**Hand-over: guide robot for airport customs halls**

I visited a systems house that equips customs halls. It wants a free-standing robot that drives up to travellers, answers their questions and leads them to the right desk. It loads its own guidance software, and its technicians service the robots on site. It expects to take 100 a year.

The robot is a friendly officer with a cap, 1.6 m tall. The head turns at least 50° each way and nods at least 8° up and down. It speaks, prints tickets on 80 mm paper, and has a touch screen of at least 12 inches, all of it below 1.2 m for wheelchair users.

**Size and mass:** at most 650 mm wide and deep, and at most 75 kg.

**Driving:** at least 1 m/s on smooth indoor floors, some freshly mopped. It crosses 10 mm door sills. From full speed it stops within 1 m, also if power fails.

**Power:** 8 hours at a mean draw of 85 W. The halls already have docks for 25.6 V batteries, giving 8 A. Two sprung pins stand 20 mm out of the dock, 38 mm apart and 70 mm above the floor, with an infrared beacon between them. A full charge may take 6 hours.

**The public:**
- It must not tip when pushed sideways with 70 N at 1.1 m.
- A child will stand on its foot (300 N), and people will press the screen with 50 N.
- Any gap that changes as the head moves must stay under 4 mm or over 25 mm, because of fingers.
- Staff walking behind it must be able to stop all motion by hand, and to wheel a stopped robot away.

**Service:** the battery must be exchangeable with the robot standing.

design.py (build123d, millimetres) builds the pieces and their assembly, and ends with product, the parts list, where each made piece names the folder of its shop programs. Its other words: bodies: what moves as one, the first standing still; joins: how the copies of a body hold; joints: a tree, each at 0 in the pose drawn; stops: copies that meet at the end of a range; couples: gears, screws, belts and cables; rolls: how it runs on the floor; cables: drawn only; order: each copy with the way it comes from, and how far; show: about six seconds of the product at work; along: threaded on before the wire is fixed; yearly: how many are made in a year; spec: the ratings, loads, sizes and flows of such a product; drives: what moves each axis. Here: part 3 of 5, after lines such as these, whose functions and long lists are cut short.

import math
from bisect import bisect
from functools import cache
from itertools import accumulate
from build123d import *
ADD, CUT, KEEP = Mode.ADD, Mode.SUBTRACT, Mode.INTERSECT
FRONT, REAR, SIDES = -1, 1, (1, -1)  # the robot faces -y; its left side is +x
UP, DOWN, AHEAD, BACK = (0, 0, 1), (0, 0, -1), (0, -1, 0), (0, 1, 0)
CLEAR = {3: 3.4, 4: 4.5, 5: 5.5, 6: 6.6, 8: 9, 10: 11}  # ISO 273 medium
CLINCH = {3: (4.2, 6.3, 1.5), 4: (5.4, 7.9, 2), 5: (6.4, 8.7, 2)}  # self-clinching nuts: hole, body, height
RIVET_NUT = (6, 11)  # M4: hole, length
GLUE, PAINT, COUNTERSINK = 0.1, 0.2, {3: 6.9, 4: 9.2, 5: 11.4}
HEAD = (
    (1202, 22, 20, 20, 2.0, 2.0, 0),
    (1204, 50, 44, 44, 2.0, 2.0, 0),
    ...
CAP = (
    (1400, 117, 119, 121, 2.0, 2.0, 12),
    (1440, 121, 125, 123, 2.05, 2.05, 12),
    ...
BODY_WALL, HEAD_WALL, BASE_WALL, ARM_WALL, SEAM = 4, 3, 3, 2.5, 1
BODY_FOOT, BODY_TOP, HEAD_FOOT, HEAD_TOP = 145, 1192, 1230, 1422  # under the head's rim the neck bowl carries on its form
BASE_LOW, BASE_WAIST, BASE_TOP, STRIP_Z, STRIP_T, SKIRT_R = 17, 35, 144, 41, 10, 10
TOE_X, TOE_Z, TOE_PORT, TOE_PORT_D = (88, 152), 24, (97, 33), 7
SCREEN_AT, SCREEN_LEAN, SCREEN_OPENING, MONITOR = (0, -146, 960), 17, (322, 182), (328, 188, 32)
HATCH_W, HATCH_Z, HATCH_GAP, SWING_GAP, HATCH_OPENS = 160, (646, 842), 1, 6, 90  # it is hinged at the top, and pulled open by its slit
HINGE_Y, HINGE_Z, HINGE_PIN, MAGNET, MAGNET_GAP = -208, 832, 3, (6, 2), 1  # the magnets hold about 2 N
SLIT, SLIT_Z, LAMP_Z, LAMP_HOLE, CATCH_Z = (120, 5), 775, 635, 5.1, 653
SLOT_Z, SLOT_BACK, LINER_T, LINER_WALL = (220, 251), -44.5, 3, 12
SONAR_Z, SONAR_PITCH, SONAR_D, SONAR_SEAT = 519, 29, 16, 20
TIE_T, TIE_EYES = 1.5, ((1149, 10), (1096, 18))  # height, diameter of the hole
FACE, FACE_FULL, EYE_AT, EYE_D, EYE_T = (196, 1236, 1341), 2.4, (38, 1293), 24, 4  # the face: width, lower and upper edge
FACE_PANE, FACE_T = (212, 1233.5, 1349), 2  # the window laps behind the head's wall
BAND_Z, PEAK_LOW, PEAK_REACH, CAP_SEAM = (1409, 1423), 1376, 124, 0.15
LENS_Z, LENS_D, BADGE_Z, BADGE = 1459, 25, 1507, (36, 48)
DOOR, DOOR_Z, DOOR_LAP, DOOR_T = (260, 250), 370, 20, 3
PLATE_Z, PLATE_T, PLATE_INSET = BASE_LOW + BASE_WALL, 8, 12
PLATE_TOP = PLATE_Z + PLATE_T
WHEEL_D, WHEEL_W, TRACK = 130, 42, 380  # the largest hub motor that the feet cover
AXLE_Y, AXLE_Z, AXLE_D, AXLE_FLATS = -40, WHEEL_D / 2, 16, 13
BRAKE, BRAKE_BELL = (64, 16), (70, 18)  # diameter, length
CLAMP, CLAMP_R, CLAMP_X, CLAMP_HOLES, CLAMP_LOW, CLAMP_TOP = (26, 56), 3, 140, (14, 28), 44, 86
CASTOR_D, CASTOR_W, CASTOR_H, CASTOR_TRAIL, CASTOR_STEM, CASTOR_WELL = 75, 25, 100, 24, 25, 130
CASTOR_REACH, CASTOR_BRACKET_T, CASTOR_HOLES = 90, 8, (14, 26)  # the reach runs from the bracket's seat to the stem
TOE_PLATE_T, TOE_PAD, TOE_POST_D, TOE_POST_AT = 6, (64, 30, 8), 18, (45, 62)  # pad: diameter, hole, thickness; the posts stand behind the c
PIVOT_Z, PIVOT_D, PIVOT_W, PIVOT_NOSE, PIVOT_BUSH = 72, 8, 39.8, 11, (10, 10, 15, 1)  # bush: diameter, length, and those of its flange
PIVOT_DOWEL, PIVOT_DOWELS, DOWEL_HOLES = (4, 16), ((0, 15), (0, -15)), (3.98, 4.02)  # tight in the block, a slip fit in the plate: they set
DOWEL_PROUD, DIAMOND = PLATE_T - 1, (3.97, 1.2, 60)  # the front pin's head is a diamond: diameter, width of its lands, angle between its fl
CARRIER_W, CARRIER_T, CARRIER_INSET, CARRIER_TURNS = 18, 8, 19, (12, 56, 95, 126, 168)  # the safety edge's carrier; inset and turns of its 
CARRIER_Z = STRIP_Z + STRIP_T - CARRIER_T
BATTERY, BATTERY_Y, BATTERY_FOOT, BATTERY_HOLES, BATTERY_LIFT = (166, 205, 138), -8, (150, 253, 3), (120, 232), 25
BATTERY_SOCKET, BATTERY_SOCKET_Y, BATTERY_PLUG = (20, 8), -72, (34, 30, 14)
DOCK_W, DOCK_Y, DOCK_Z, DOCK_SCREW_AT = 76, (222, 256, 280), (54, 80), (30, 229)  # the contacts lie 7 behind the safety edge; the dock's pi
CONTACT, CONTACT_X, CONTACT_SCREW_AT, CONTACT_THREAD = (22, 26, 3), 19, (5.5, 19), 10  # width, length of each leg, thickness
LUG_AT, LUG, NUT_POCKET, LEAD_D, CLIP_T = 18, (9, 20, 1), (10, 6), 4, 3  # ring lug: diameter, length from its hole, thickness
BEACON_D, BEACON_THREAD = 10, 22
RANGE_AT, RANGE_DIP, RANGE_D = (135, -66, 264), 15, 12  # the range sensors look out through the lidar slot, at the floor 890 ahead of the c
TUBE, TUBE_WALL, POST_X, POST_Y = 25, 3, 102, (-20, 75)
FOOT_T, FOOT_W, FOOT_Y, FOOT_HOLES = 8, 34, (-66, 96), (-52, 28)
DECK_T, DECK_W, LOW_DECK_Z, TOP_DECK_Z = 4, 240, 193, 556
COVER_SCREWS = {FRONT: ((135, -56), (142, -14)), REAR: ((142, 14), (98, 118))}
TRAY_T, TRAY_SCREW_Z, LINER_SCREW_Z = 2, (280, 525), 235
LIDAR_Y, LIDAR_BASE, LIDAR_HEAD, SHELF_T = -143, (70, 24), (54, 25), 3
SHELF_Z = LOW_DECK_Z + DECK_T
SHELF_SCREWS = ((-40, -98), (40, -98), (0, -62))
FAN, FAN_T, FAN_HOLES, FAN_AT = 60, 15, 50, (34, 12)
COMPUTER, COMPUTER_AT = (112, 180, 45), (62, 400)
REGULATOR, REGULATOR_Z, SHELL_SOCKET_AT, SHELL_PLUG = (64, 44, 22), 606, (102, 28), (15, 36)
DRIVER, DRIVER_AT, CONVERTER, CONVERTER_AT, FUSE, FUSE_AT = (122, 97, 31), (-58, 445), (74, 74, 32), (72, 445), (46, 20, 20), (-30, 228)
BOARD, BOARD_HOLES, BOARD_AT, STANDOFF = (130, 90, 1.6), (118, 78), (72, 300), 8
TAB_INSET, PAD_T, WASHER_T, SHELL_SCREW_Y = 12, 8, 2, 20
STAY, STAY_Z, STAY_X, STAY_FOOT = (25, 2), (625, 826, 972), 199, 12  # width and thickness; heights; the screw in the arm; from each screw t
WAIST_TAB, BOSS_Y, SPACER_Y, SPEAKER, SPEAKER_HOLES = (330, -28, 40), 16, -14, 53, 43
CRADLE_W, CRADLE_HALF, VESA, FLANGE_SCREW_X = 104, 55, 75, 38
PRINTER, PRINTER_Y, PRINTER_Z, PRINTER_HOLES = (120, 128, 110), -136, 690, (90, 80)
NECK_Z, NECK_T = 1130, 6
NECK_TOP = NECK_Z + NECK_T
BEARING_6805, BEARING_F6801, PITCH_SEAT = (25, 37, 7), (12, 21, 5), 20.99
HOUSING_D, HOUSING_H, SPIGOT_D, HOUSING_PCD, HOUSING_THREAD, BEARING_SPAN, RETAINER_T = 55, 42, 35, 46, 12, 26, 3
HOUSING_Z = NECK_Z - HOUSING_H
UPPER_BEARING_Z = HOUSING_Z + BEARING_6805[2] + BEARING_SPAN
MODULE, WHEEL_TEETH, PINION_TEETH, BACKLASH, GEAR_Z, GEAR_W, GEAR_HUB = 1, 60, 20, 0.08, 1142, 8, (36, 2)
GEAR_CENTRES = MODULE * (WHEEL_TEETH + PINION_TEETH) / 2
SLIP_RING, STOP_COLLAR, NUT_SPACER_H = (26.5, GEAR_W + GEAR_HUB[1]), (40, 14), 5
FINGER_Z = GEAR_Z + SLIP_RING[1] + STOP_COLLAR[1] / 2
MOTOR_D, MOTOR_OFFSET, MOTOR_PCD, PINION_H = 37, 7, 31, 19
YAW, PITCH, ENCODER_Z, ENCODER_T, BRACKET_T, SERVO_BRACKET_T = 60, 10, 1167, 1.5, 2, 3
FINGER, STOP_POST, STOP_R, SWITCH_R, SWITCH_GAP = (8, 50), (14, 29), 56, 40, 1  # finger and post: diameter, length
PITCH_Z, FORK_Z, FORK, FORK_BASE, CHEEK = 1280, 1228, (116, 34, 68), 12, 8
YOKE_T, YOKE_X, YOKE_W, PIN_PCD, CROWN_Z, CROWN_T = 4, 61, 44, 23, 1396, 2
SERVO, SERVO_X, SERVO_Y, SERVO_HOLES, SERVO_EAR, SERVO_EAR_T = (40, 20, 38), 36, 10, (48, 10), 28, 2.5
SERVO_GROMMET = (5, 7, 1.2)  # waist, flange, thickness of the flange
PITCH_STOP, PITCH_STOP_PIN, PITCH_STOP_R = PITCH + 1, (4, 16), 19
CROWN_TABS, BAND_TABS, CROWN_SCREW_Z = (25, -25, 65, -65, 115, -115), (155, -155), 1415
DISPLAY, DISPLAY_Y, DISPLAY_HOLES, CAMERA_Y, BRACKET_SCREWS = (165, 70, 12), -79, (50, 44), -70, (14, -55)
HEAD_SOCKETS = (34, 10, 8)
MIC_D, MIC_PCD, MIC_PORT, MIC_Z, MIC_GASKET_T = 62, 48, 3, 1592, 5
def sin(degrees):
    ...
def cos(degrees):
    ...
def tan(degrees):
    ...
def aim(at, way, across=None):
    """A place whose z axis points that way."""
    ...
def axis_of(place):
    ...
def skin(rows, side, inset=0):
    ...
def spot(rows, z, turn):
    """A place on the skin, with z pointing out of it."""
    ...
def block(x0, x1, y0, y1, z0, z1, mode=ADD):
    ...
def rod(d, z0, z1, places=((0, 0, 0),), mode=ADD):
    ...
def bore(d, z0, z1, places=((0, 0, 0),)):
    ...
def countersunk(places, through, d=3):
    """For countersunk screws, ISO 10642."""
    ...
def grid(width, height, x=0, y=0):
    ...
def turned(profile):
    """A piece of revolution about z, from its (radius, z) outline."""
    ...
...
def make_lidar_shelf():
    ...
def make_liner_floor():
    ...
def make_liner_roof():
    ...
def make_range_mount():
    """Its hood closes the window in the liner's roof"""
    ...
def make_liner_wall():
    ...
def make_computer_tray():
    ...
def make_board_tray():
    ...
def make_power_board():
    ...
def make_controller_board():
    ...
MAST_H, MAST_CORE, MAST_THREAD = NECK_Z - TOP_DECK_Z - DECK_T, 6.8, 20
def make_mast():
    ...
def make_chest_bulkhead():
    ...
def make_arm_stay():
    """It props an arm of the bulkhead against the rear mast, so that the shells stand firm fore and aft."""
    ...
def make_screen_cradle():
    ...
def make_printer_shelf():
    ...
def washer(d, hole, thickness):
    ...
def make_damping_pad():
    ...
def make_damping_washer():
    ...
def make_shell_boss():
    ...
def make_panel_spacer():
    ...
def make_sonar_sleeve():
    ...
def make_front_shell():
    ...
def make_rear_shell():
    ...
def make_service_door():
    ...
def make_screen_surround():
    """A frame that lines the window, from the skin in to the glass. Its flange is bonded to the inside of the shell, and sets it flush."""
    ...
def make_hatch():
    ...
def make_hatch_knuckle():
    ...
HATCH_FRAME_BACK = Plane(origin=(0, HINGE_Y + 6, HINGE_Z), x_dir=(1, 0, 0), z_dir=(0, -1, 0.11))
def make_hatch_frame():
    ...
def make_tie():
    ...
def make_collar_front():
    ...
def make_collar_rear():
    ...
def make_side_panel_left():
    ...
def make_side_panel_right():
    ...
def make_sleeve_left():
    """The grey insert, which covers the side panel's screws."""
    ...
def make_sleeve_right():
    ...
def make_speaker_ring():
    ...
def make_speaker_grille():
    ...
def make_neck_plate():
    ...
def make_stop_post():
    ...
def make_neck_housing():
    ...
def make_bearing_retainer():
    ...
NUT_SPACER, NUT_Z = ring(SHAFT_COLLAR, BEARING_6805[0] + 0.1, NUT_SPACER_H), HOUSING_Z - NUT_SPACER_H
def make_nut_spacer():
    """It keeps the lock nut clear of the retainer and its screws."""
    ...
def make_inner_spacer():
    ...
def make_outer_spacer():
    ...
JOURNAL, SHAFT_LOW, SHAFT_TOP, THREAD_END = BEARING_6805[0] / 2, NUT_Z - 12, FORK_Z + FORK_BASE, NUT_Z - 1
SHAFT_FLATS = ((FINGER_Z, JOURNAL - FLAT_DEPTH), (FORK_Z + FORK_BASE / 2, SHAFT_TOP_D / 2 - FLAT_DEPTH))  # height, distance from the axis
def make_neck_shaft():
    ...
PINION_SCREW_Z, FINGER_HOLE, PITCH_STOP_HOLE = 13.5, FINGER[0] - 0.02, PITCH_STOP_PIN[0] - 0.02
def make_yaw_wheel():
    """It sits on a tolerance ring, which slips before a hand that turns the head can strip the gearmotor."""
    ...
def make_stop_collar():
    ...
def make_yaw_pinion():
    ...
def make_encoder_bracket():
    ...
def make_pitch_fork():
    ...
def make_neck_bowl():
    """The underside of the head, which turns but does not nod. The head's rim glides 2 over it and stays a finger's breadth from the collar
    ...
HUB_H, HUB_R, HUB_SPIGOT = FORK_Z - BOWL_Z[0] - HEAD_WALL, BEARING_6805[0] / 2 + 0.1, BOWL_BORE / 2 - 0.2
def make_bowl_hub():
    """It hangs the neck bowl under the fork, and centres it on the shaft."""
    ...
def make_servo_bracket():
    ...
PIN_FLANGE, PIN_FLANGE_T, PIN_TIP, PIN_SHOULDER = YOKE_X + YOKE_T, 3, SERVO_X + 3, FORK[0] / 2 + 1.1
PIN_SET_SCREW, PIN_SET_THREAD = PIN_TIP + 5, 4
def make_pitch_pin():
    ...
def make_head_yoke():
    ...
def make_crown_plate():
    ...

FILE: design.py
@cache
def make_display_bracket():
    y, z = DISPLAY_Y + BRACKET_T / 2, CROWN_Z - BRACKET_T / 2
    with BuildPart() as bracket:
        add(bent([(y, EYE_AT[1] - 30), (y, z), (y + 36, z)], BRACKET_T, 66, Plane.YZ))
        bore(CLEAR[3], -BRACKET_T, 0, at_each([DISPLAY_PLACE], grid(*DISPLAY_HOLES)))
        extrude(window(0, 0, HEAD_SOCKETS[0] + 4, HEAD_SOCKETS[1] + 4, 2, Plane(DISPLAY_PLACE)), amount=-BRACKET_T, mode=CUT)
        bore(CLINCH[3][0], z - 1, z + 1, both([BRACKET_SCREWS]))
    return bracket.part


@cache
def make_camera_bracket():
    y, z = CAMERA_Y + BRACKET_T / 2, CROWN_Z + CROWN_T + BRACKET_T / 2
    with BuildPart() as bracket:
        add(bent([(y, LENS_Z + 19), (y, z), (y + 23, z)], BRACKET_T, 42, Plane.YZ))
        bore(CLEAR[3], -BRACKET_T, 0, at_each([CAMERA_PLACE], CAMERA_SCREWS))
        bore(14, -BRACKET_T, 0, [CAMERA_PLACE])
        bore(CLEAR[3], z - 1, z + 1, both([BRACKET_SCREWS]))
    return bracket.part


# ================================================================== head and cap
def face_outline(width, low, high):
    radius = lambda a: (abs(2 * cos(a) / width) ** FACE_FULL + abs(2 * sin(a) / (high - low)) ** FACE_FULL) ** (-1 / FACE_FULL)
    with BuildSketch(Plane.XZ) as oval:
        with BuildLine():
            Spline(*[(radius(a) * cos(a), (low + high) / 2 + radius(a) * sin(a)) for a in range(0, 360, 10)], periodic=True)
        make_face()
    return oval.sketch


@cache
def head_blank(side):
    return half_shell(HEAD, side, HEAD_WALL, HEAD_FOOT, HEAD_TOP, 0.4)


def head_half(side):
    with BuildPart() as shell:
        add(head_blank(side))
        countersunk([CROWN_SPOTS[turn] for turn in CROWN_TABS if cos(turn) * side < 0], HEAD_WALL + 1)
    return shell.part


@cache
def make_head_front():
    with BuildPart() as shell:
        add(head_half(FRONT))
        extrude(face_outline(*FACE), amount=300, dir=AHEAD, mode=CUT)
    return shell.part


@cache
def make_head_rear():
    with BuildPart() as shell:
        add(head_half(REAR))
        bore(CLEAR[3], -5, 2, [CROWN_SPOTS[turn] for turn in BAND_TABS])
    return shell.part


@cache
def make_face_window():
    with BuildPart() as pane:
        add(patch(HEAD, FRONT, face_outline(*FACE_PANE), HEAD_WALL + GLUE, HEAD_WALL + GLUE + FACE_T))
        bore(EYE_D, -6, 2, EYES)
    return pane.part


def pane(d, thickness=HEAD_WALL):
    with BuildPart() as lens:
        rod(d - 2 * GLUE, -thickness, 0)
    return lens.part


@cache
def make_eye_lens():
    return pane(EYE_D, EYE_T)


@cache
def make_camera_window():
    return pane(LENS_D)


@cache
def cap_blank(side):
    return half_shell(CAP, side, HEAD_WALL, BAND_Z[1] + GLUE, CAP[-1][0] + 1, CAP_SEAM)


@cache
def make_cap_front():
    with BuildPart() as shell:
        add(cap_blank(FRONT))
        bore(LENS_D, -7, 2, [LENS])
        bore(MIC_PORT, -7, 1, MIC_PORTS[FRONT])  # one port for each microphone
    return shell.part


@cache
def make_cap_rear():
    with BuildPart() as shell:
        add(cap_blank(REAR))
        bore(MIC_PORT, -7, 1, MIC_PORTS[REAR])
    return shell.part


@cache
def make_crown_gasket():
    """It seals each microphone to its own port in the top of the cap"""
    with BuildPart() as gasket:
        rod(MIC_D, 0, MIC_GASKET_T)
        bore(7, 0, MIC_GASKET_T, MICROPHONES)
    return gasket.part


def section_of(rows, z, inset):
    """The skin's outline at one height, in plan."""
    with BuildSketch() as plan:
        with BuildLine():
            Spline(*[tuple((spot(rows, z, turn) * Pos(0, 0, -inset)).position)[:2] for turn in range(5, 360, 10)], periodic=True)
        make_face()
    return plan.sketch


@cache
def make_cap_band():
    """The ring that carries the crown, with a lip inside it, and slips over the top of the head."""
    low, high = BAND_Z
    with BuildPart() as band:
        extrude(section_of(CAP, high, -0.6).moved(Pos(0, 0, low)), amount=high - low, dir=UP)
        extrude(section_of(CAP, high, HEAD_WALL + 0.4).moved(Pos(0, 0, high)), amount=5, dir=UP)
        extrude(section_of(HEAD, CROWN_SCREW_Z, -0.5).moved(Pos(0, 0, low)), amount=25, dir=UP, mode=CUT)
        bore(CLEAR[3], -1, 40, [CROWN_SPOTS[turn] for turn in BAND_TABS])
        bore(6.5, BAND_SEAT, 40, [CROWN_SPOTS[turn] for turn in BAND_TABS])
    return band.part


@cache
def make_cap_peak():
    top, half = BAND_Z[0] - 2 * GLUE, HEAD[-1][1]
    with BuildPart() as peak:
        with BuildSketch(Plane.XY.offset(PEAK_LOW - 2)):
            Ellipse(half + 4, PEAK_REACH)
        with BuildSketch(Plane.XY.offset(top)):
            Ellipse(half + 2, HEAD[-1][2] + 5)
        loft()
        block(-150, 150, -8, 150, PEAK_LOW - 5, top, CUT)
        split(bisect_by=Plane(origin=(0, -PEAK_REACH, PEAK_LOW), x_dir=(1, 0, 0), z_dir=(0, -(top - PEAK_LOW - 1) / PEAK_REACH, 1)))
        fillet([edge for edge in peak.faces().filter_by(GeomType.PLANE).sort_by(Axis.Z)[0].edges() if edge.geom_type != GeomType.LINE], 0.8)
        add(skin(HEAD, FRONT, -2 * GLUE), mode=CUT)
    return peak.part


BADGE_PLACE = spot(CAP, BADGE_Z, 0)


@cache
def make_cap_badge():
    width, height = BADGE
    with BuildPart() as badge:
        with BuildSketch(Plane(BADGE_PLACE).offset(2)):
            with BuildLine():
                Spline((0, height / 2), (width / 3, height / 2.8), (width / 2, 0), (width / 3, -height / 2.5), (0, -height / 2))
                mirror(about=Plane.YZ)
            make_face()
        extrude(amount=2.8, dir=-axis_of(BADGE_PLACE))
        add(skin(CAP, FRONT, -GLUE), mode=CUT)
    return about(BADGE_PLACE, badge.part)


# ================================================================== standard parts
def hexagon(across, z0, z1, mode=ADD):
    with BuildSketch(Plane.XY.offset(z0)) as outline:
        RegularPolygon(across / 2, 6, major_radius=False)
    extrude(outline.sketch, amount=z1 - z0, mode=mode)


@cache
def cap_screw(d, length):  # ISO 4762
    head, key = {3: (5.5, 2.5), 4: (7, 3), 5: (8.5, 4), 6: (10, 5), 8: (13, 6)}[d]
    with BuildPart() as screw:
        rod(head, 0, d)
        rod(d, -length, 0)
        hexagon(key, 0.45 * d, d, CUT)
    return screw.part


@cache
def button_screw(d, length):  # ISO 7380
    head, key = {3: (5.7, 2), 4: (7.6, 2.5), 5: (9.5, 3), 6: (10.5, 4), 8: (14, 5)}[d]
    with BuildPart() as screw:
        add(turned([(0, -length), (d / 2, -length), (d / 2, 0), (head / 2, 0), (head / 2, 0.1 * d), (0.4 * head, 0.35 * d), (0.62 * key, 0.55 * d), (0, 0.55 * d)]))
        hexagon(key, 0.2 * d, d, CUT)
    return screw.part


@cache
def flat_screw(length, d=3):  # ISO 10642
    with BuildPart() as screw:
        add(turned([(0, -length), (d / 2, -length), (d / 2, -0.62 * d), (1.12 * d, 0), (0, 0)]))
        hexagon({3: 2, 4: 2.5, 5: 3}[d], -0.37 * d, 0, CUT)
    return screw.part


@cache
def set_screw(d, length):  # ISO 4026
    with BuildPart() as screw:
        rod(d, -length, 0)
        hexagon(d / 2, -length / 2.5, 0, CUT)
    return screw.part


@cache
def dowel(d, length):  # ISO 2338, ISO 8734
    return turned([(0, 0), (0.4 * d, 0), (d / 2, 0.1 * d), (d / 2, length - 0.1 * d), (0.4 * d, length), (0, length)])


@cache
def make_diamond_pin():
    """It is pressed in with its lands across the line to the round dowel, so it sets the block's angle and leaves their distance free."""
    d, land, angle = DIAMOND
    half_width = land / 2 + math.sqrt(d**2 - land**2) / 2 * tan(angle / 2)
    half_length = half_width / tan(angle / 2)
    with BuildPart() as pin:
        with BuildSketch():
            Polygon((half_length, 0), (0, half_width), (-half_length, 0), (0, -half_width), align=None)
            Circle(d / 2, mode=KEEP)
        extrude(amount=DOWEL_PROUD)
        rod(PIVOT_DOWEL[0], DOWEL_PROUD, PIVOT_DOWEL[1])
        add(dowel(*PIVOT_DOWEL), mode=KEEP)  # a lead-in at both ends
    return pin.part


@cache
def lock_nut(d):  # ISO 7040
    across, height = {6: (10, 5.2), 10: (16, 8.4)}[d]
    with BuildPart() as nut:
        hexagon(across, 0, height)
        rod(0.9 * across, height, height + 0.3 * d)
        bore(d, 0, 2 * height)
    return nut.part


@cache
def insert(d, length):
    return turned([(d / 2, -length), (d / 2 + 0.5, -length), (d / 2 + 0.5, 0), (d / 2, 0)])


@cache
def clinch_nut(d):
    hole, body, height = CLINCH[d]
    return turned([(d / 2, -0.9), (hole / 2, -0.9), (hole / 2, 0), (body / 2, 0), (body / 2, height), (d / 2, height)])


@cache
def make_rivet_nut():  # M4; the bulge that it forms behind the wall is left off
    hole, length = RIVET_NUT
    return turned([(2, -length), (hole / 2, -length), (hole / 2, 0), (2.3, 0), (2.3, -5), (2, -5)])


@cache
def make_standoff():  # M3, self-clinching
    return washer(4.2, 3, STANDOFF)


@cache
def make_slot_nut():  # M6, for slot 8
    with BuildPart() as nut:
        with BuildSketch(Plane.XZ):
            Polygon((3.9, -0.6), (-3.9, -0.6), (-3.9, -2.2), (-7.8, -2.2), (-7.8, -4.6), (-4.6, -7.8), (4.6, -7.8), (7.8, -4.6), (7.8, -2.2), (3.9, -2.2), align=None)
        extrude(amount=8, both=True)
        bore(6, -9, 0)
    return nut.part


@cache
def make_shoulder_bolt():  # ISO 7379, 8 x 40, M6
    with BuildPart() as bolt:
        rod(13, 0, 5.5)
        rod(PIVOT_D - 0.03, -40, 0)
        rod(6, -51, -40)
        hexagon(4, 2, 5.5, CUT)
    return bolt.part


@cache
def make_pivot_bush():
    d, length, flange, t = PIVOT_BUSH
    hole = PIVOT_D / 2 + 0.02
    return turned([(hole, t - length), (d / 2 - 0.3, t - length), (d / 2, t - length + 0.5), (d / 2, 0), (flange / 2, 0), (flange / 2, t), (hole, t)])


@cache
def make_tolerance_ring():  # its waves are left off
    return washer(SLIP_RING[0] + 0.06, BEARING_6805[0] - 0.09, SLIP_RING[1])


@cache
def make_neck_nut():  # KMK 5, M25 x 1.5
    with BuildPart() as nut:
        add(turned([(12.5, -9), (19, -9), (19, -3), (14.4, -3), (14.4, 0), (12.5, 0)]))
        with PolarLocations(0, 4):
            block(17, 20, -2.5, 2.5, -9, 0, CUT)
    return nut.part


@cache
def bearing_ring(size, outer, flange=0):
    hole, outside, width = size
    race = hole + 0.32 * (outside - hole)
    with BuildPart() as piece:
        rod(outside if outer else race, 0, width)
        if flange:
            rod(outside + 2, width - flange, width)
        bore(race + 0.2 if outer else hole, 0, width)
    return piece.part


@cache
def magnet(d, height):
    with BuildPart() as disc:
        rod(d, 0, height)
    return disc.part


@cache
def lining(name):
    """A rubber edge that is bonded into a cable way, with a lip on one face."""
    _, length, width, sheet = WAYS[name]
    with BuildPart() as edge:
        extrude(slot(length - GLUE, width - GLUE, Plane.XY), amount=-sheet)
        extrude(slot(length + 3, width + 3, Plane.XY), amount=1.2)
        extrude(slot(length - 2.5, width - 2.5, Plane.XY), amount=sheet, both=True, mode=CUT)
    return edge.part


@cache
def make_ticket_lamp():  # LED 5
    with BuildPart() as lamp:
        rod(5.8, 0, 1)
        rod(5, 1, 6.1)
        with Locations((0, 0, 6.1)):
            Sphere(2.5)
    return lamp.part


@cache
def make_hub_stator():
    half, end = WHEEL_W / 2, CLAMP_X - CLAMP[0] / 2 - TRACK / 2
    with BuildPart() as stator:
        rod(AXLE_D, end, end + CLAMP[0])
        for side in SIDES:
            block(-10, 10, side * AXLE_FLATS / 2, side * 10, end, end + CLAMP[0], CUT)
        rod(20, end + CLAMP[0], half - 3 + BRAKE[1])
        rod(88, -half + 8, half - 8)
        bore(8, end, end + 12)
    return stator.part


@cache
def make_hub_brake():
    """Springs close it on the rotor's bell whenever its coil is dead."""
    with BuildPart() as brake, Locations((0, 0, WHEEL_W / 2 - 3)):
        add(washer(BRAKE[0], 20, BRAKE[1]))
    return brake.part


@cache
def make_hub_rotor():
    half, bell, end = WHEEL_W / 2, BRAKE_BELL[0] / 2, WHEEL_W / 2 + BRAKE_BELL[1]
    return turned([(10.1, -half), (46, -half), (52, -half + 2), (52, half - 2), (46, half), (bell, half), (bell, end), (0, end), (0, end - 3), (bell - 2, end - 3), (bell - 2, half - 4),
                   (45, half - 4), (45, -half + 4), (10.1, -half + 4)])


@cache
def make_hub_tyre():
    half, r = WHEEL_W / 2 - 2, WHEEL_D / 2
    with BuildPart() as tyre:
        with BuildSketch(Plane.XZ) as section:
            Polygon((52, -half), (r, -half), (r, half), (52, half), align=None)
            fillet(section.vertices().group_by(Axis.X)[-1], 8)
        revolve(axis=Axis.Z)
    return tyre.part


CASTOR_RACE = CASTOR_H - 8  # where the fork turns under the head


@cache
def make_castor_head():
    with BuildPart() as head:
        rod(28, CASTOR_RACE - 12, CASTOR_RACE - 9.2)
        rod(14, CASTOR_RACE - 9.2, CASTOR_RACE)
        rod(44, CASTOR_RACE, CASTOR_H)
        rod(10, CASTOR_H, CASTOR_H + CASTOR_STEM)
    return head.part


@cache
def make_castor_fork():
    r, crown, leg = CASTOR_D / 2, CASTOR_RACE - 9, CASTOR_W / 2 + 1.45
    with BuildPart() as fork:
        rod(50, crown, CASTOR_RACE - 0.1)
        for side in SIDES:
            with BuildSketch(Plane.YZ.offset(side * leg)):
                Polygon((-19, crown + 1), (CASTOR_TRAIL - 8, r - 5), (CASTOR_TRAIL + 9, r + 2), (19, crown + 1), align=None)
                with Locations((CASTOR_TRAIL, r)):
                    Circle(10)
            extrude(amount=1.25, both=True)
        rod(8, -leg - 3, leg + 3, [aim((0, CASTOR_TRAIL, r), (1, 0, 0))])
        bore(14.1, crown, CASTOR_RACE)
    return fork.part


@cache
def make_castor_wheel():
    with BuildPart() as wheel:
        rod(CASTOR_D, -CASTOR_W / 2, CASTOR_W / 2)
        fillet(wheel.edges().filter_by(GeomType.CIRCLE), 6)
        bore(8.06, -CASTOR_W, CASTOR_W)
    return wheel.part


@cache
def make_ring_lug():  # DIN 46234, M4
    d, length, t = LUG
    with BuildPart() as lug:
        rod(d, 0, t)
        block(-2.5, 2.5, -length / 2, 0, 0, t)
        rod(LEAD_D + 1.5, length / 2 - 1, length, [aim((0, 0, t / 2), AHEAD)])
        bore(4.3, 0, t)
    return lug.part


@cache
def make_lead_clip():
    reach, height = DOCK_SCREW_AT[0] - CONTACT_X, LEAD_Z - DOCK_Z[1]
    loop = [aim((reach, 0, height), BACK)]
    with BuildPart() as clip:
        block(-5, reach, -5, 5, 0, CLIP_T)
        rod(2 * height, -5, 5, loop)
        bore(LEAD_D, -5, 5, loop)
        bore(CLEAR[5], 0, CLIP_T)
    return clip.part


@cache
def make_battery():
    with BuildPart() as pack:
        with BuildSketch():
            RectangleRounded(*BATTERY[:2], 6)
        extrude(amount=BATTERY[2])
        with BuildSketch():
            RectangleRounded(*BATTERY_FOOT[:2], 4)
            with Locations(*both([(BATTERY_HOLES[0] / 2, BATTERY_FOOT[1] / 2)])):
                SlotCenterToCenter(BATTERY_FOOT[1] - BATTERY_HOLES[1], STUD_NECK[0] + 0.6, rotation=90, mode=CUT)
        extrude(amount=BATTERY_FOOT[2])
        bore(CLEAR[6], 0, BATTERY_FOOT[2], both([(BATTERY_HOLES[0] / 2, -BATTERY_HOLES[1] / 2)]))
        bore(BATTERY_SOCKET[0], BATTERY[2] - BATTERY_SOCKET[1], BATTERY[2], [(0, BATTERY_SOCKET_Y)])
    return pack.part


@cache
def make_battery_plug():
    with BuildPart() as plug:
        with BuildSketch():
            RectangleRounded(*BATTERY_PLUG[:2], 4)
        extrude(amount=BATTERY_PLUG[2])
        rod(BATTERY_SOCKET[0], 0.5 - BATTERY_SOCKET[1], 0)
    return plug.part


@cache
def make_shell_socket():
    with BuildPart() as socket:
        rod(12, -10, 13)
        hexagon(17, 0, 4)
    return socket.part


@cache
def make_shell_plug():
    with BuildPart() as plug:
        rod(SHELL_PLUG[0], 0, SHELL_PLUG[1])
        bore(12, 0, 10)
    return plug.part


def flanged_box(size, screws, flange=3):
    """A case on a foot plate that takes M4 screws."""
    with BuildPart() as case:
        with BuildSketch():
            RectangleRounded(*size[:2], 3)
        extrude(amount=size[2])
        width, height = (max(size[k], 2 * max(abs(hole[k]) for hole in screws) + 12) for k in (0, 1))
        with BuildSketch():
            RectangleRounded(width, height, 3)
        extrude(amount=flange)
        bore(CLEAR[4], 0, flange, screws)
    return case.part


def finned_box(size, screws):
    with BuildPart() as case:
        add(flanged_box(size, screws))
        with GridLocations(10, 0, int(size[0] // 10) - 1, 1):
            block(-3, 3, -size[1] / 2, size[1] / 2, size[2] - 6, size[2], CUT)
    return case.part


@cache
def make_computer():
    return finned_box(COMPUTER, COMPUTER_SCREWS)


@cache
def make_wheel_driver():
    return finned_box(DRIVER, DRIVER_SCREWS)


@cache
def make_converter():
    return finned_box(CONVERTER, CONVERTER_SCREWS)


@cache
def make_printer_regulator():
    return finned_box(REGULATOR, REGULATOR_SCREWS)


@cache
def make_main_fuse():
    return flanged_box(FUSE, FUSE_SCREWS)


@cache
def make_fan():
    with BuildPart() as fan:
        with BuildSketch():
            RectangleRounded(FAN, FAN, 4)
            Circle(FAN / 2 - 1.5, mode=CUT)
            Circle(13)
            with PolarLocations(20, 7):
                Rectangle(19, 3, rotation=20)
        extrude(amount=FAN_T)
        bore(CLEAR[4], 0, FAN_T, grid(FAN_HOLES, FAN_HOLES))
    return fan.part


@cache
def make_lidar():
    with BuildPart() as lidar:
        rod(LIDAR_BASE[0], 0, LIDAR_BASE[1])
        rod(LIDAR_HEAD[0], LIDAR_BASE[1], LIDAR_BASE[1] + LIDAR_HEAD[1])
        fillet(lidar.edges().sort_by(Axis.Z)[-1], 2)
        bore(3, 0, 7, LIDAR_SCREWS)
    return lidar.part


def barrel(d, z0, z1, head=None):
    with BuildPart() as sensor:
        rod(d, z0, z1)
        if head:
            rod(head[0], z1, z1 + head[1])
    return sensor.part


@cache
def make_sonar():
    return barrel(SONAR_D - 0.1, -22, 1.8)


@cache
def make_cliff_sensor():
    with BuildPart() as sensor:
        rod(12, 0, 32)
        hexagon(17, PLATE_T, PLATE_T + 4)
        rod(5, 0, 4, [CLIFF_OUTLET])
    return sensor.part


@cache
def make_range_sensor():
    return barrel(RANGE_D, -28, 0)


@cache
def make_dock_receiver():
    return barrel(BEACON_D, 2 - BEACON_THREAD, 1)


@cache
def make_toe_sensor():
    return barrel(TOE_PORT_D - 0.1, -16, -1)


@cache
def make_limit_switch():
    with BuildPart() as switch:
        rod(8, -14, FINGER_Z - FINGER[0] / 2 - SWITCH_GAP - NECK_Z)
        hexagon(12, -4, 0)
    return switch.part


@cache
def tie_eye(d):
    """A small module behind a bright ring."""
    with BuildPart() as eye:
        add(barrel(d - GLUE, -16, TIE_T + GLUE, (d + 3, 1)))
        bore(0.75 * d, -4, 4)
    return eye.part


@cache
def tie_glass(d):
    return barrel(0.75 * d, -4, TIE_T + 0.7)


@cache
def make_monitor():
    with BuildPart() as monitor:
        with BuildSketch(Plane.XY.offset(-1)):
            RectangleRounded(*MONITOR[:2], 5)
        extrude(amount=-4)
        block(-148, 148, -80, 76, -MONITOR[2], -5)
        bore(4, -MONITOR[2], -MONITOR[2] + 10, grid(VESA, VESA))
    return monitor.part


@cache
def make_touch_glass():
    with BuildPart() as glass:
        block(-147, 147, -82.5, 82.5, -1, 0)
    return glass.part


@cache
def make_printer():
    width, depth, height = PRINTER
    slit = SLIT_Z - PRINTER_Z
    with BuildPart() as printer:
        block(-width / 2, width / 2, -depth / 2, depth / 2, 0, height)
        block(-50, 50, -depth / 2 - 3, -depth / 2, 8, slit - 10)  # the paper door, behind the hatch
        block(-52, 52, -depth / 2 - 19, -depth / 2, slit - 7, slit + 7)
        block(-42, 42, -depth / 2 - 19, -depth / 2, slit - 1.5, slit + 1.5, CUT)
        bore(4, 0, 9, grid(*PRINTER_HOLES))
    return printer.part

@cache
def make_speaker():
    with BuildPart() as speaker:
        with BuildSketch():
            RectangleRounded(SPEAKER, SPEAKER, 4)
        extrude(amount=-2.5)
        add(turned([(0, -30), (19, -30), (19, -16), (14, -16), (23, -2), (0, -2)]))
        add(turned([(0, -7), (7, -9), (21, 0), (0, 0)]), mode=CUT)
        bore(CLEAR[3], -3, 0, grid(SPEAKER_HOLES, SPEAKER_HOLES))
    return speaker.part


def panel_unit(head):
    """A device for a 22 mm hole: its threaded barrel, and what stands outside the shell."""
    return turned([(0, -34), (9, -34), (9, -16), (11, -16), (11, 0), (15, 0), *head])


@cache
def make_stop_button():
    return panel_unit([(15, 8), (9, 8), (9, 15), (20, 15), (20, 21), (14, 26), (0, 27)])


@cache
def make_release_button():
    return panel_unit([(15, 8), (12, 8), (12, 6), (0, 6)])


@cache
def make_main_switch():
    """It goes in from behind, and has its nut outside."""
    with BuildPart() as switch:
        add(turned([(0, -34), (19, -34), (19, -BODY_WALL - 2), (15, -BODY_WALL - 2), (15, -BODY_WALL - 0.3), (11, -BODY_WALL - 0.3), (11, 8), (0, 8)]))
        block(-2.5, 2.5, -10, 10, 8, 20)
    return switch.part


@cache
def make_charging_socket():
    return panel_unit([(15, 3), (10, 3), (10, 8), (8, 8), (8, -6), (0, -6)])


@cache
def make_panel_nut():
    with BuildPart() as nut:
        hexagon(26, -5, 0)
        bore(22, -5, 0)
    return nut.part


@cache
def make_yaw_motor():
    with BuildPart() as motor:
        rod(MOTOR_D, -27, 0, [(0, MOTOR_OFFSET)])
        rod(33, -60, -27, [(0, MOTOR_OFFSET)])
        rod(12, 0, 5)
        bore(6.05, -10, 5)
        bore(3, -7, 0, both([(MOTOR_PCD / 2, MOTOR_OFFSET)]))
    return motor.part


MOTOR_SHAFT = GEAR_Z - 1 + PINION_H - 2.5 - NECK_Z


@cache
def make_yaw_motor_shaft():
    with BuildPart() as shaft:
        rod(5.98, -10, MOTOR_SHAFT)
        block(2.5, 4, -4, 4, 12, MOTOR_SHAFT, CUT)
    return shaft.part


@cache
def make_yaw_encoder():
    with BuildPart() as encoder:
        block(-12, 12, -11, 11, -5, 0)
        bore(3, -5, 0, both([(ENCODER_SCREWS[0][0], 0)]))
    return encoder.part


@cache
def make_pitch_servo():
    length, width, height = SERVO
    ear = SERVO_EAR + SERVO_GROMMET[2] - SERVO_X
    with BuildPart() as servo:
        block(SERVO_Y - length / 2, SERVO_Y + length / 2, -width / 2, width / 2, -height, 0)
        block(SERVO_Y - 27.5, SERVO_Y + 27.5, -width / 2, width / 2, ear, ear + SERVO_EAR_T)
        bore(6.05, -8, 0)
        bore(SERVO_GROMMET[0], ear, 0, SERVO_SCREWS)
    return servo.part


SERVO_GRIP = SERVO_EAR_T + 2 * SERVO_GROMMET[2]


@cache
def make_servo_grommet():
    """The servo floats on four of these, and so centres itself on the pitch pin. The thin eyelet that the screw seats on is left off"""
    waist, flange, t = SERVO_GROMMET
    return turned([(1.55, 0), (flange / 2, 0), (flange / 2, t), (waist / 2, t), (waist / 2, SERVO_GRIP - t), (flange / 2, SERVO_GRIP - t), (flange / 2, SERVO_GRIP), (1.55, SERVO_GRIP)])


@cache
def make_pitch_servo_shaft():
    with BuildPart() as shaft:
        rod(5.98, -8, 14)
        block(-4, 4, 2.5, 4, 3, 14, CUT)
    return shaft.part


@cache
def make_face_light():
    width, height, depth = DISPLAY
    with BuildPart() as light:
        block(-width / 2, width / 2, -height / 2, height / 2, depth - 5, depth)
        block(-45, 45, -28, 28, 0, depth - 5)
        Box(*HEAD_SOCKETS, align=(Align.CENTER, Align.CENTER, Align.MAX))  # sockets for the neck lead, the eyes, the camera and the microphones
        bore(3, 0, 6, grid(*DISPLAY_HOLES))
    return light.part


@cache
def make_eye_display():
    return barrel(EYE_D + 3, -EYE_T - 3, -EYE_T)


@cache
def make_camera():
    with BuildPart() as camera:
        block(-16, 16, -16, 16, 0, 8)
        rod(14, 8, 27)  # lens in an M12 x 0.5 mount
        bore(3, 0, 6, CAMERA_SCREWS)
    return camera.part


@cache
def make_microphone_array():
    with BuildPart() as array:
        rod(MIC_D, -6, 0)
        rod(6, 0, 2, MICROPHONES)
    return array.part


# ================================================================== assembly
if __name__ == "__main__":
    assembly = Compound(children=[
        Pos(0, 0, PLATE_Z) * make_chassis_plate(),  # Chassis plate-1
        *[at * make_axle_block() for at in CLAMPS],  # Axle block
        *[at * make_hub_stator() for at in WHEELS],  # Hub motor stator
        *[at * make_hub_brake() for at in WHEELS],  # Hub motor brake
        *[at * make_hub_rotor() for at in WHEELS],  # Hub motor rotor
        *[at * make_hub_tyre() for at in WHEELS],  # Hub motor tyre
        *[at * make_axle_cap() for at in flipped(lifted(CLAMPS, CLAMP_TOP - CLAMP_LOW))],  # Axle cap
        *[at * cap_screw(6, 40) for at in at_each(CLAMPS, grid(*CLAMP_HOLES), CLAMP_TOP - CLAMP_LOW)],  # Axle screw
        *[at * make_castor_head() for at in CASTORS],  # Castor head
        *[at * make_castor_fork() for at in CASTORS],  # Castor fork
        *[at * aim((0, CASTOR_TRAIL, CASTOR_D / 2), (1, 0, 0)) * make_castor_wheel() for at in CASTORS],  # Castor wheel
        *[at * lock_nut(10) for at in lifted(CASTORS, CASTOR_H + CASTOR_BRACKET_T)],  # Castor nut
        *[at * make_castor_bracket() for at in CASTOR_SEATS],  # Castor bracket
        *[at * cap_screw(6, 20) for at in at_each(CASTOR_SEATS, grid(*CASTOR_HOLES), CASTOR_BRACKET_T)],  # Castor bracket screw
        *[at * make_castor_block() for at in CASTOR_BLOCKS],  # Castor block
        *[at * make_toe_post() for at in TOE_POSTS],  # Toe post
        *[at * make_toe_plate() for at in TOE_SEATS],  # Toe plate
        *[at * button_screw(6, 20) for at in lifted(TOE_POSTS, TOE_POST_H + TOE_PLATE_T)],  # Toe screw
        *[at * make_toe_pad() for at in lifted(TOE_SEATS, TOE_PLATE_T)],  # Toe pad
        *[at * make_pivot_block() for at in PIVOT_FEET],  # Pivot block
        *[at * dowel(*PIVOT_DOWEL) for at in at_each(PIVOT_FEET, PIVOT_DOWELS[:1], -DOWEL_PROUD)],  # Pivot dowel
        *[at * make_diamond_pin() for at in at_each(PIVOT_FEET, PIVOT_DOWELS[1:], -DOWEL_PROUD)],  # Diamond pin
        *[at * button_screw(6, 20) for at in flipped(BLOCK_SCREWS)],  # Block screw
        *[at * make_pivot_bush() for at in lifted(PIVOT_ENDS, CLAMP[0] / 2)],  # Pivot bush
        *[at * make_shoulder_bolt() for at in lifted(PIVOT_ENDS[::2], 20)],  # Shoulder bolt
        *[at * lock_nut(6) for at in lifted(PIVOT_ENDS[1::2], 20)],  # Pivot nut
        *[at * make_rocker_post() for at in ROCKER_POSTS],  # Rocker post
        *[at * make_rocker_buffer() for at in lifted(ROCKER_POSTS, POST_SHOULDER) + lifted(ROCKER_POSTS, HIGH_STOP)],  # Rocker buffer
        *[at * make_rocker_cap() for at in lifted(ROCKER_POSTS, POST_H)],  # Rocker cap
        *[at * cap_screw(6, 50) for at in lifted(ROCKER_POSTS, POST_H + ROCKER_CAP[2])],  # Rocker screw
        *[at * make_carrier_spacer() for at in on_plate(both(CARRIER_HOLES))],  # Carrier spacer
        Pos(0, 0, CARRIER_Z) * make_edge_carrier(),  # Edge carrier-1
        Pos(0, 0, CARRIER_Z + CARRIER_T) * Rot(0, 180, 0) * make_edge_carrier(),  # Edge carrier-2
        *[at * flat_screw(30, 5) for at in on_plate(both(CARRIER_HOLES), CARRIER_Z + CARRIER_T - 0.08)],  # Carrier screw
        *[at * make_cliff_sensor() for at in CLIFF_PLACES],  # Cliff sensor
        Location() * make_base_skirt(),  # Base skirt-1
        *[at * button_screw(5, 10) for at in flipped(on_plate(SKIRT_SCREWS, BASE_LOW - PAINT))],  # Skirt screw
        Location() * make_toe_window_left(),  # Toe window left-1
        Location() * make_toe_window_right(),  # Toe window right-1
        *[at * make_toe_sensor() for at in TOE_PORTS],  # Toe sensor
        Pos(0, 0, STRIP_Z) * make_base_strip(),  # Base strip-1
        Location() * make_dock_block(),  # Dock block-1
        *[at * make_lead_clip() for at in LEAD_CLIPS],  # Lead clip
        *[at * cap_screw(5, 60) for at in lifted(LEAD_CLIPS, CLIP_T)],  # Dock screw
        *[at * make_dock_contact() for at in CONTACTS],  # Dock contact
        *[at * flat_screw(10) for at in CONTACT_SCREWS],  # Contact screw
        *[at * clinch_nut(4) for at in flipped(LUG_NUTS)],  # Lug nut
        *[at * make_ring_lug() for at in lifted(LUG_NUTS, CONTACT[2])],  # Ring lug
        *[at * button_screw(4, 8) for at in lifted(LUG_NUTS, CONTACT[2] + LUG[2])],  # Lug screw
        BEACON * make_dock_receiver(),  # Dock receiver-1
        *[at * make_battery_stud() for at in on_plate(BATTERY_STUDS)],  # Battery stud
        *[at * cap_screw(6, 16) for at in on_plate(BATTERY_STUDS, PLATE_TOP + STUD_H)],  # Stud screw
        Pos(0, BATTERY_Y, PLATE_TOP) * make_battery(),  # Battery-1
        *[at * cap_screw(6, 10) for at in on_plate(BATTERY_SCREWS, PLATE_TOP + BATTERY_FOOT[2])],  # Battery screw
        BATTERY_PLUG_PLACE * make_battery_plug(),  # Battery plug-1
        *[at * make_foot_bar() for at in on_plate(both([(POST_X, 0)]))],  # Foot bar
        *[at * make_frame_post() for at in POSTS],  # Frame post
        Pos(0, 0, BASE_TOP - BASE_WALL - DECK_T) * make_waist_plate(),  # Waist plate-1
        Pos(0, 0, BASE_TOP - BASE_WALL) * Rot(0, 180, 0) * make_waist_plate(),  # Waist plate-2
        Pos(0, 0, LOW_DECK_Z) * make_low_deck(),  # Low deck-1
        Pos(0, 0, TOP_DECK_Z) * make_top_deck(),  # Top deck-1
        *[Rot(0, 0, turn) * make_waist_arm() for turn in (0, 180)],  # Waist arm
        SHELL_SOCKET * make_shell_socket(),  # Shell socket-1
        SHELL_SOCKET * Pos(0, 0, 4) * make_shell_plug(),  # Shell plug-1
        *[at * cap_screw(8, 16) for at in on_plate(FRAME_SCREWS, PLATE_TOP + FOOT_T)],  # Frame screw
        Location() * make_base_cover_front(),  # Base cover front-1
        Location() * make_base_cover_rear(),  # Base cover rear-1
        *[at * button_screw(4, 8) for at in on_plate(both(COVER_SCREWS[FRONT] + COVER_SCREWS[REAR]), BASE_TOP + GLUE)],  # Cover screw
        Pos(0, 0, SHELF_Z) * make_lidar_shelf(),  # Lidar shelf-1
        Pos(0, LIDAR_Y, SHELF_Z + SHELF_T) * make_lidar(),  # Lidar-1
        *[at * button_screw(3, 8) for at in flipped(at_each([Pos(0, LIDAR_Y, SHELF_Z)], LIDAR_SCREWS))],  # Lidar screw
        *[at * button_screw(4, 8) for at in on_plate(SHELF_SCREWS, SHELF_Z + SHELF_T)],  # Shelf screw
        Pos(0, 0, SLOT_Z[0] - LINER_T) * make_liner_floor(),  # Liner floor-1
        Pos(0, 0, SLOT_Z[1]) * make_liner_roof(),  # Liner roof-1
        *[at * make_range_mount() for at in RANGE_FEET],  # Range mount
        *[at * RANGE_AIM * make_range_sensor() for at in RANGE_FEET],  # Range sensor
        aim((0, SLOT_BACK + LINER_WALL, 0), AHEAD, (1, 0, 0)) * make_liner_wall(),  # Liner wall-1
        *[aim((side * POST_X, SLOT_BACK + LINER_WALL, LINER_SCREW_Z), BACK) * insert(4, 6) for side in SIDES],  # Liner insert
        *[aim((side * POST_X, POST_Y[0] + TUBE / 2, LINER_SCREW_Z), BACK) * cap_screw(4, 30) for side in SIDES],  # Liner screw
        Location() * make_computer_tray(),  # Computer tray-1
        Location() * make_board_tray(),  # Board tray-1
        *[at * make_rivet_nut() for at in RIVET_NUTS],  # Rivet nut
        *[at * button_screw(4, 12) for at in at_each([FRONT_TRAY, REAR_TRAY], TRAY_SCREWS)],  # Tray screw
        *[at * clinch_nut(4) for at in TRAY_NUTS],  # Tray nut
        COMPUTERS[0] * make_computer(),  # Navigation computer-1
        COMPUTERS[1] * make_computer(),  # Interaction computer-1
        *[at * button_screw(4, 8) for at in at_each(COMPUTERS, COMPUTER_SCREWS, 3)],  # Computer screw
        DRIVER_PLACE * make_wheel_driver(),  # Wheel driver-1
        CONVERTER_PLACE * make_converter(),  # Converter-1
        FUSE_PLACE * make_main_fuse(),  # Main fuse-1
        REGULATOR_PLACE * make_printer_regulator(),  # Printer regulator-1
        *[at * button_screw(4, 8) for at in lifted(REAR_UNIT_SCREWS + at_each([REGULATOR_PLACE], REGULATOR_SCREWS), 3)],  # Unit screw
        *[at * make_standoff() for at in at_each(BOARDS, grid(*BOARD_HOLES), -STANDOFF)],  # Standoff
        BOARDS[0] * make_power_board(),  # Power board-1
        BOARDS[1] * make_controller_board(),  # Controller board-1
        *[at * button_screw(3, 6) for at in at_each(BOARDS, grid(*BOARD_HOLES), BOARD[2])],  # Board screw
        *[at * make_fan() for at in FANS],  # Fan
        *[at * button_screw(4, 20) for at in at_each(FANS, FAN_SCREWS, FAN_T)],  # Fan screw
        *[at * make_mast() for at in MASTS],  # Mast
        *[at * button_screw(8, 20) for at in flipped(lifted(MASTS, -DECK_T)) + lifted(MASTS, MAST_H + NECK_T)],  # Mast screw
        *[at * make_slot_nut() for at in at_each([BULKHEAD], MAST_SCREWS, -TRAY_T) + STAY_ROOTS],  # Slot nut
        Location() * make_chest_bulkhead(),  # Chest bulkhead-1
        *[at * button_screw(6, 10) for at in at_each([BULKHEAD], MAST_SCREWS)],  # Bulkhead screw
        *[at * clinch_nut(5) for at in flipped(lifted(PADS[FRONT] + PADS[REAR] + STAY_TIPS, -TRAY_T))],  # Clinch nut
        *[at * make_arm_stay() for at in STAYS],  # Arm stay
        *[at * button_screw(5, 8) for at in lifted(STAY_TIPS, STAY[1])],  # Stay tip screw
        *[at * button_screw(6, 10) for at in lifted(STAY_ROOTS, STAY[1])],  # Stay root screw
        *[at * clinch_nut(3) for at in TAB_NUTS],  # Tab nut
        *[at * make_damping_pad() for at in PADS[FRONT] + PADS[REAR] + WAIST_PADS],  # Damping pad
        *[at * make_speaker() for at in lifted(SPEAKERS, -TRAY_T)],  # Speaker
        *[at * button_screw(3, 6) for at in flipped(lifted(SPEAKER_SCREWS, -TRAY_T - 2.5))],  # Speaker screw
        Location() * make_screen_cradle(),  # Screen cradle-1
        SCREEN * make_monitor(),  # Monitor-1
        SCREEN * make_touch_glass(),  # Monitor glass-1
        *[at * button_screw(4, 10) for at in flipped(at_each([SCREEN], grid(VESA, VESA), -MONITOR[2] - TRAY_T))],  # Monitor screw
        Location() * make_printer_shelf(),  # Printer shelf-1
        PRINTER_PLACE * make_printer(),  # Ticket printer-1
        *[at * button_screw(4, 8) for at in flipped(at_each([PRINTER_PLACE], grid(*PRINTER_HOLES), -TRAY_T))],  # Printer screw
        *[at * button_screw(4, 6) for at in flipped(at_each([BULKHEAD], CRADLE_SCREWS + PRINTER_SHELF_SCREWS, -TRAY_T))],  # Flange screw
        *[at * clinch_nut(4) for at in FLANGE_NUTS],  # Flange nut
        Pos(0, 0, NECK_Z) * make_neck_plate(),  # Neck plate-1
        WAYS["port"][0] * lining("port"),  # Port trim-1
        WAYS["duct"][0] * lining("duct"),  # Duct trim-1
        WAYS["low"][0] * lining("low"),  # Low trim-1
        WAYS["deck"][0] * lining("deck"),  # Deck trim-1
        WAYS["cradle"][0] * lining("cradle"),  # Cradle trim-1
        WAYS["neck"][0] * lining("neck"),  # Grommet-1
        WAYS["crown"][0] * lining("crown"),  # Crown trim-1
        Pos(0, 0, HOUSING_Z) * make_neck_housing(),  # Neck housing-1
        *[at * cap_screw(4, 16) for at in on_plate(HOUSING_SCREWS, NECK_TOP)],  # Housing screw
        *[Pos(0, 0, z) * bearing_ring(BEARING_6805, True) for z in (UPPER_BEARING_Z, HOUSING_Z)],  # Neck bearing outer ring
        *[Pos(0, 0, z) * bearing_ring(BEARING_6805, False) for z in (UPPER_BEARING_Z, HOUSING_Z)],  # Neck bearing inner ring
        Pos(0, 0, HOUSING_Z + BEARING_6805[2]) * make_outer_spacer(),  # Outer spacer-1
        Pos(0, 0, HOUSING_Z + BEARING_6805[2]) * make_inner_spacer(),  # Inner spacer-1
        Pos(0, 0, HOUSING_Z - RETAINER_T) * make_bearing_retainer(),  # Bearing retainer-1
        *[at * button_screw(4, 12) for at in flipped(on_plate(RETAINER_SCREWS, HOUSING_Z - RETAINER_T))],  # Retainer screw
        Location() * make_neck_shaft(),  # Neck shaft-1
        Pos(0, 0, NUT_Z) * make_nut_spacer(),  # Nut spacer-1
        Pos(0, 0, NUT_Z) * make_neck_nut(),  # Neck nut-1
        Pos(0, 0, GEAR_Z) * make_tolerance_ring(),  # Tolerance ring-1
        Pos(0, 0, GEAR_Z) * make_yaw_wheel(),  # Yaw wheel-1
        Pos(0, 0, GEAR_Z + SLIP_RING[1]) * make_stop_collar(),  # Stop collar-1
        aim((0, SHAFT_FLATS[0][1] + 8, FINGER_Z), BACK) * set_screw(6, 8),  # Wheel set screw-1
        aim((0, -JOURNAL - 0.5, FINGER_Z), AHEAD) * dowel(*FINGER),  # Stop finger-1
        *[at * make_stop_post() for at in on_plate(STOP_POSTS, NECK_TOP)],  # Stop post
        *[at * cap_screw(6, 35) for at in on_plate(STOP_POSTS, NECK_TOP + STOP_POST[1])],  # Stop screw
        *[at * make_limit_switch() for at in on_plate(LIMIT_SWITCHES, NECK_Z)],  # Limit switch
        Pos(0, GEAR_CENTRES, NECK_Z) * make_yaw_motor(),  # Yaw motor-1
        Pos(0, GEAR_CENTRES, NECK_Z) * Rot(0, 0, 180 / PINION_TEETH) * make_yaw_motor_shaft(),  # Yaw motor shaft-1
        *[at * cap_screw(3, 10) for at in on_plate(MOTOR_SCREWS, NECK_TOP)],  # Motor screw

        Pos(0, GEAR_CENTRES, GEAR_Z - 1) * Rot(0, 0, 180 / PINION_TEETH) * make_yaw_pinion(),  # Yaw pinion-1
        Pos(0, GEAR_CENTRES, GEAR_Z - 1) * Rot(0, 0, 180 / PINION_TEETH) * aim((7.5, 0, PINION_SCREW_Z), (1, 0, 0)) * set_screw(3, 5),  # Pinion set screw-1
        Pos(0, GEAR_CENTRES, NECK_Z + MOTOR_SHAFT) * magnet(6, 3),  # Encoder magnet-1
        Location() * make_encoder_bracket(),  # Encoder bracket-1
        Pos(0, GEAR_CENTRES, ENCODER_Z) * make_yaw_encoder(),  # Yaw encoder-1
        *[at * button_screw(3, 6) for at in on_plate(ENCODER_SCREWS, ENCODER_Z + ENCODER_T) + on_plate(ENCODER_FOOT, NECK_TOP + ENCODER_T)],  # Encoder screw
        Location() * make_front_shell(),  # Front shell-1
        SCREEN * make_screen_surround(),  # Screen surround-1
        HATCH_FRAME_BACK.location * make_hatch_frame(),  # Hatch frame-1
        Location() * make_hatch(),  # Hatch-1
        Location() * make_hatch_knuckle(),  # Hatch knuckle-1
        *[HINGE * Rot(0, 90 - side * 90, 0) * Pos(0, 0, HATCH_W / 2 - 17) * dowel(HINGE_PIN, 28) for side in SIDES],  # Hinge pin
        *[CATCH * Pos(0, 0, -GLUE - depth) * magnet(*MAGNET) for depth in (MAGNET[1], 2 * MAGNET[1] + MAGNET_GAP)],  # Catch magnet
        LAMP * Pos(0, 0, -BODY_WALL - 1.1) * make_ticket_lamp(),  # Ticket lamp-1
        TIE_PLACE * make_tie(),  # Tie-1
        TIE_PORTS[0] * tie_eye(TIE_EYES[0][1]),  # Tie microphone-1
        TIE_PORTS[0] * tie_glass(TIE_EYES[0][1]),  # Tie microphone mesh-1
        TIE_PORTS[1] * tie_eye(TIE_EYES[1][1]),  # Tie camera-1
        TIE_PORTS[1] * tie_glass(TIE_EYES[1][1]),  # Tie camera lens-1
        *[at * make_sonar_sleeve() for at in FRONT_SONARS + BACK_SONARS],  # Sonar sleeve
        *[at * make_sonar() for at in FRONT_SONARS + BACK_SONARS],  # Sonar
        *[at * make_shell_boss() for at in flipped(BOSSES[FRONT] + BOSSES[REAR])],  # Shell boss
        *[at * make_damping_washer() for at in SHELL_WASHERS],  # Damping washer
        *[at * button_screw(5, 20) for at in lifted(SHELL_WASHERS, WASHER_T)],  # Shell screw
        Location() * make_rear_shell(),  # Rear shell-1
        BUTTON_PLACES[0] * make_stop_button(),  # Stop button-1
        BUTTON_PLACES[1] * make_main_switch(),  # Main switch-1
        BUTTON_PLACES[2] * make_charging_socket(),  # Charging socket-1
        BUTTON_PLACES[3] * make_release_button(),  # Release button-1
        *[at * make_panel_nut() for at in PANEL_NUTS],  # Panel nut
        *[at * insert(4, 4) for at in DOOR_SCREWS],  # Door insert
        Location() * make_service_door(),  # Service door-1
        *[at * button_screw(4, 8) for at in lifted(DOOR_SCREWS, DOOR_T + GLUE + PAINT)],  # Door screw
        *[at * make_panel_spacer() for at in SPACERS],  # Panel spacer
        Location() * make_side_panel_left(),  # Side panel left-1
        Rot(0, 0, 180) * make_side_panel_right(),  # Side panel right-1
        *[at * flat_screw(30) for at in lifted(SPACERS, SPACER_H + ARM_WALL - 0.08)],  # Panel screw
        Location() * make_sleeve_left(),  # Sleeve left-1
        Location() * make_sleeve_right(),  # Sleeve right-1
        *[at * make_speaker_ring() for at in HANDS],  # Speaker ring
        *[at * make_speaker_grille() for at in HANDS],  # Speaker grille
        Location() * make_collar_front(),  # Collar front-1
        Location() * make_collar_rear(),  # Collar rear-1
        Pos(0, 0, FORK_Z) * make_pitch_fork(),  # Pitch fork-1
        *[Pos(0, 0, FORK_Z) * at * dowel(*PITCH_STOP_PIN) for at in lifted(PITCH_STOPS, -CHEEK)],  # Pitch stop pin
        Location() * make_neck_bowl(),  # Neck bowl-1
        Pos(0, 0, FORK_Z - HUB_H) * make_bowl_hub(),  # Bowl hub-1
        *[at * flat_screw(40, 4) for at in lifted(BOWL_HOLES, -0.1)],  # Bowl screw
        aim((0, SHAFT_FLATS[1][1] + 6, SHAFT_FLATS[1][0]), BACK) * set_screw(5, 6),  # Fork set screw-1
        *[at * bearing_ring(BEARING_F6801, True, 1.1) for at in lifted(PITCH_ENDS, PIN_SHOULDER - BEARING_F6801[2])],  # Pitch bearing outer ring
        *[at * bearing_ring(BEARING_F6801, False) for at in lifted(PITCH_ENDS, PIN_SHOULDER - BEARING_F6801[2])],  # Pitch bearing inner ring
        Location() * make_servo_bracket(),  # Servo bracket-1
        *[at * button_screw(3, 16) for at in flipped(on_plate(SERVO_FOOT, FORK_Z))],  # Servo bracket screw
        SERVO_PLACE * make_pitch_servo(),  # Pitch servo-1
        SERVO_PLACE * make_pitch_servo_shaft(),  # Pitch servo shaft-1
        *[at * make_servo_grommet() for at in at_each([SERVO_PLACE], SERVO_SCREWS, SERVO_EAR - SERVO_X)],  # Servo grommet
        *[at * button_screw(3, 8) for at in at_each([SERVO_PLACE], SERVO_SCREWS, SERVO_EAR - SERVO_X + SERVO_GRIP)],  # Servo screw
        Location() * make_head_yoke(),  # Head yoke-1
        *[at * make_pitch_pin() for at in PITCH_ENDS],  # Pitch pin
        *[at * button_screw(3, 6) for at in at_each(PITCH_ENDS, PIN_SCREWS, PIN_FLANGE + PIN_FLANGE_T)],  # Pin screw
        aim((PIN_SET_SCREW, 0, PITCH_Z + 6.5), UP) * set_screw(PIN_SET_THREAD, 4),  # Pin set screw-1
        Location() * make_crown_plate(),  # Crown plate-1
        *[at * clinch_nut(3) for at in CROWN_NUTS],  # Crown nut
        *[at * button_screw(4, 6) for at in on_plate(YOKE_SCREWS, CROWN_Z + CROWN_T)],  # Crown screw
        Location() * make_display_bracket(),  # Display bracket-1
        DISPLAY_PLACE * make_face_light(),  # Face light-1
        *[at * button_screw(3, 6) for at in flipped(at_each([DISPLAY_PLACE], grid(*DISPLAY_HOLES), -BRACKET_T))],  # Display screw
        Location() * make_camera_bracket(),  # Camera bracket-1
        CAMERA_PLACE * make_camera(),  # Camera-1
        *[at * button_screw(3, 6) for at in flipped(at_each([CAMERA_PLACE], CAMERA_SCREWS, -BRACKET_T))],  # Camera screw
        *[at * button_screw(3, 8) for at in on_plate(both([BRACKET_SCREWS]), CROWN_Z + CROWN_T + BRACKET_T)],  # Bracket screw
        MIC_PLACE * make_microphone_array(),  # Microphone array-1
        MIC_PLACE * make_crown_gasket(),  # Crown gasket-1
        Location() * make_head_front(),  # Head front-1
        Location() * make_face_window(),  # Face window-1
        *[at * make_eye_lens() for at in EYES],  # Eye lens
        *[at * make_eye_display() for at in EYES],  # Eye display
        Location() * make_cap_peak(),  # Cap peak-1
        Location() * make_head_rear(),  # Head rear-1
        *[CROWN_SPOTS[turn] * Pos(0, 0, -0.08) * flat_screw(8) for turn in CROWN_TABS],  # Head screw
        Location() * make_cap_band(),  # Cap band-1
        Location() * make_cap_front(),  # Cap front-1
        Location() * make_cap_rear(),  # Cap rear-1
        LENS * make_camera_window(),  # Camera window-1
        BADGE_PLACE * make_cap_badge(),  # Cap badge-1
        *[CROWN_SPOTS[turn] * Pos(0, 0, BAND_SEAT) * cap_screw(3, 25) for turn in BAND_TABS],  # Band screw
    ])


# ================================================================== product
def made(material, finish, *names):
    return {name: {"folder": name.lower().replace(" ", "_"), "material": material, "finish": finish} for name in names}


def standard(size, *names):
    return {name: {"bought": size} for name in names}


def unit(name, finish, grams, material="steel", threads=()):
    return {"bought": name, "finish": finish, "material": material, "grams": grams, "threads": list(threads)}


def thread(d, pitch, z0, z1, at=((0, 0),), male=False):
    return [{"male": male, "d": d, "pitch": pitch, "from": [x, y, z0], "to": [x, y, z1]} for x, y in at]


def copies(name, first, last=None):
    """Copies first to last, or so many from 1 on."""
    return [f"{name}-{k}" for k in (range(first, last + 1) if last else range(1, first + 1))]


def put(names, way=UP, travel=60):
    return {"put": names if isinstance(names, list) else [names], "from": list(way), "travel": travel}


def each(names, places, travel=30, sign=1):
    """One step for each copy, along the z axis of its place."""
    return [put(name, axis_of(place) * sign, travel) for name, place in zip(names, places)]


def path(name, *moves):
    return {"put": [name], "path": [list(move) for move in moves]}


def group(name, first, *steps):
    return {"group": name, "steps": [{"put": first if isinstance(first, list) else [first]}, *steps]}
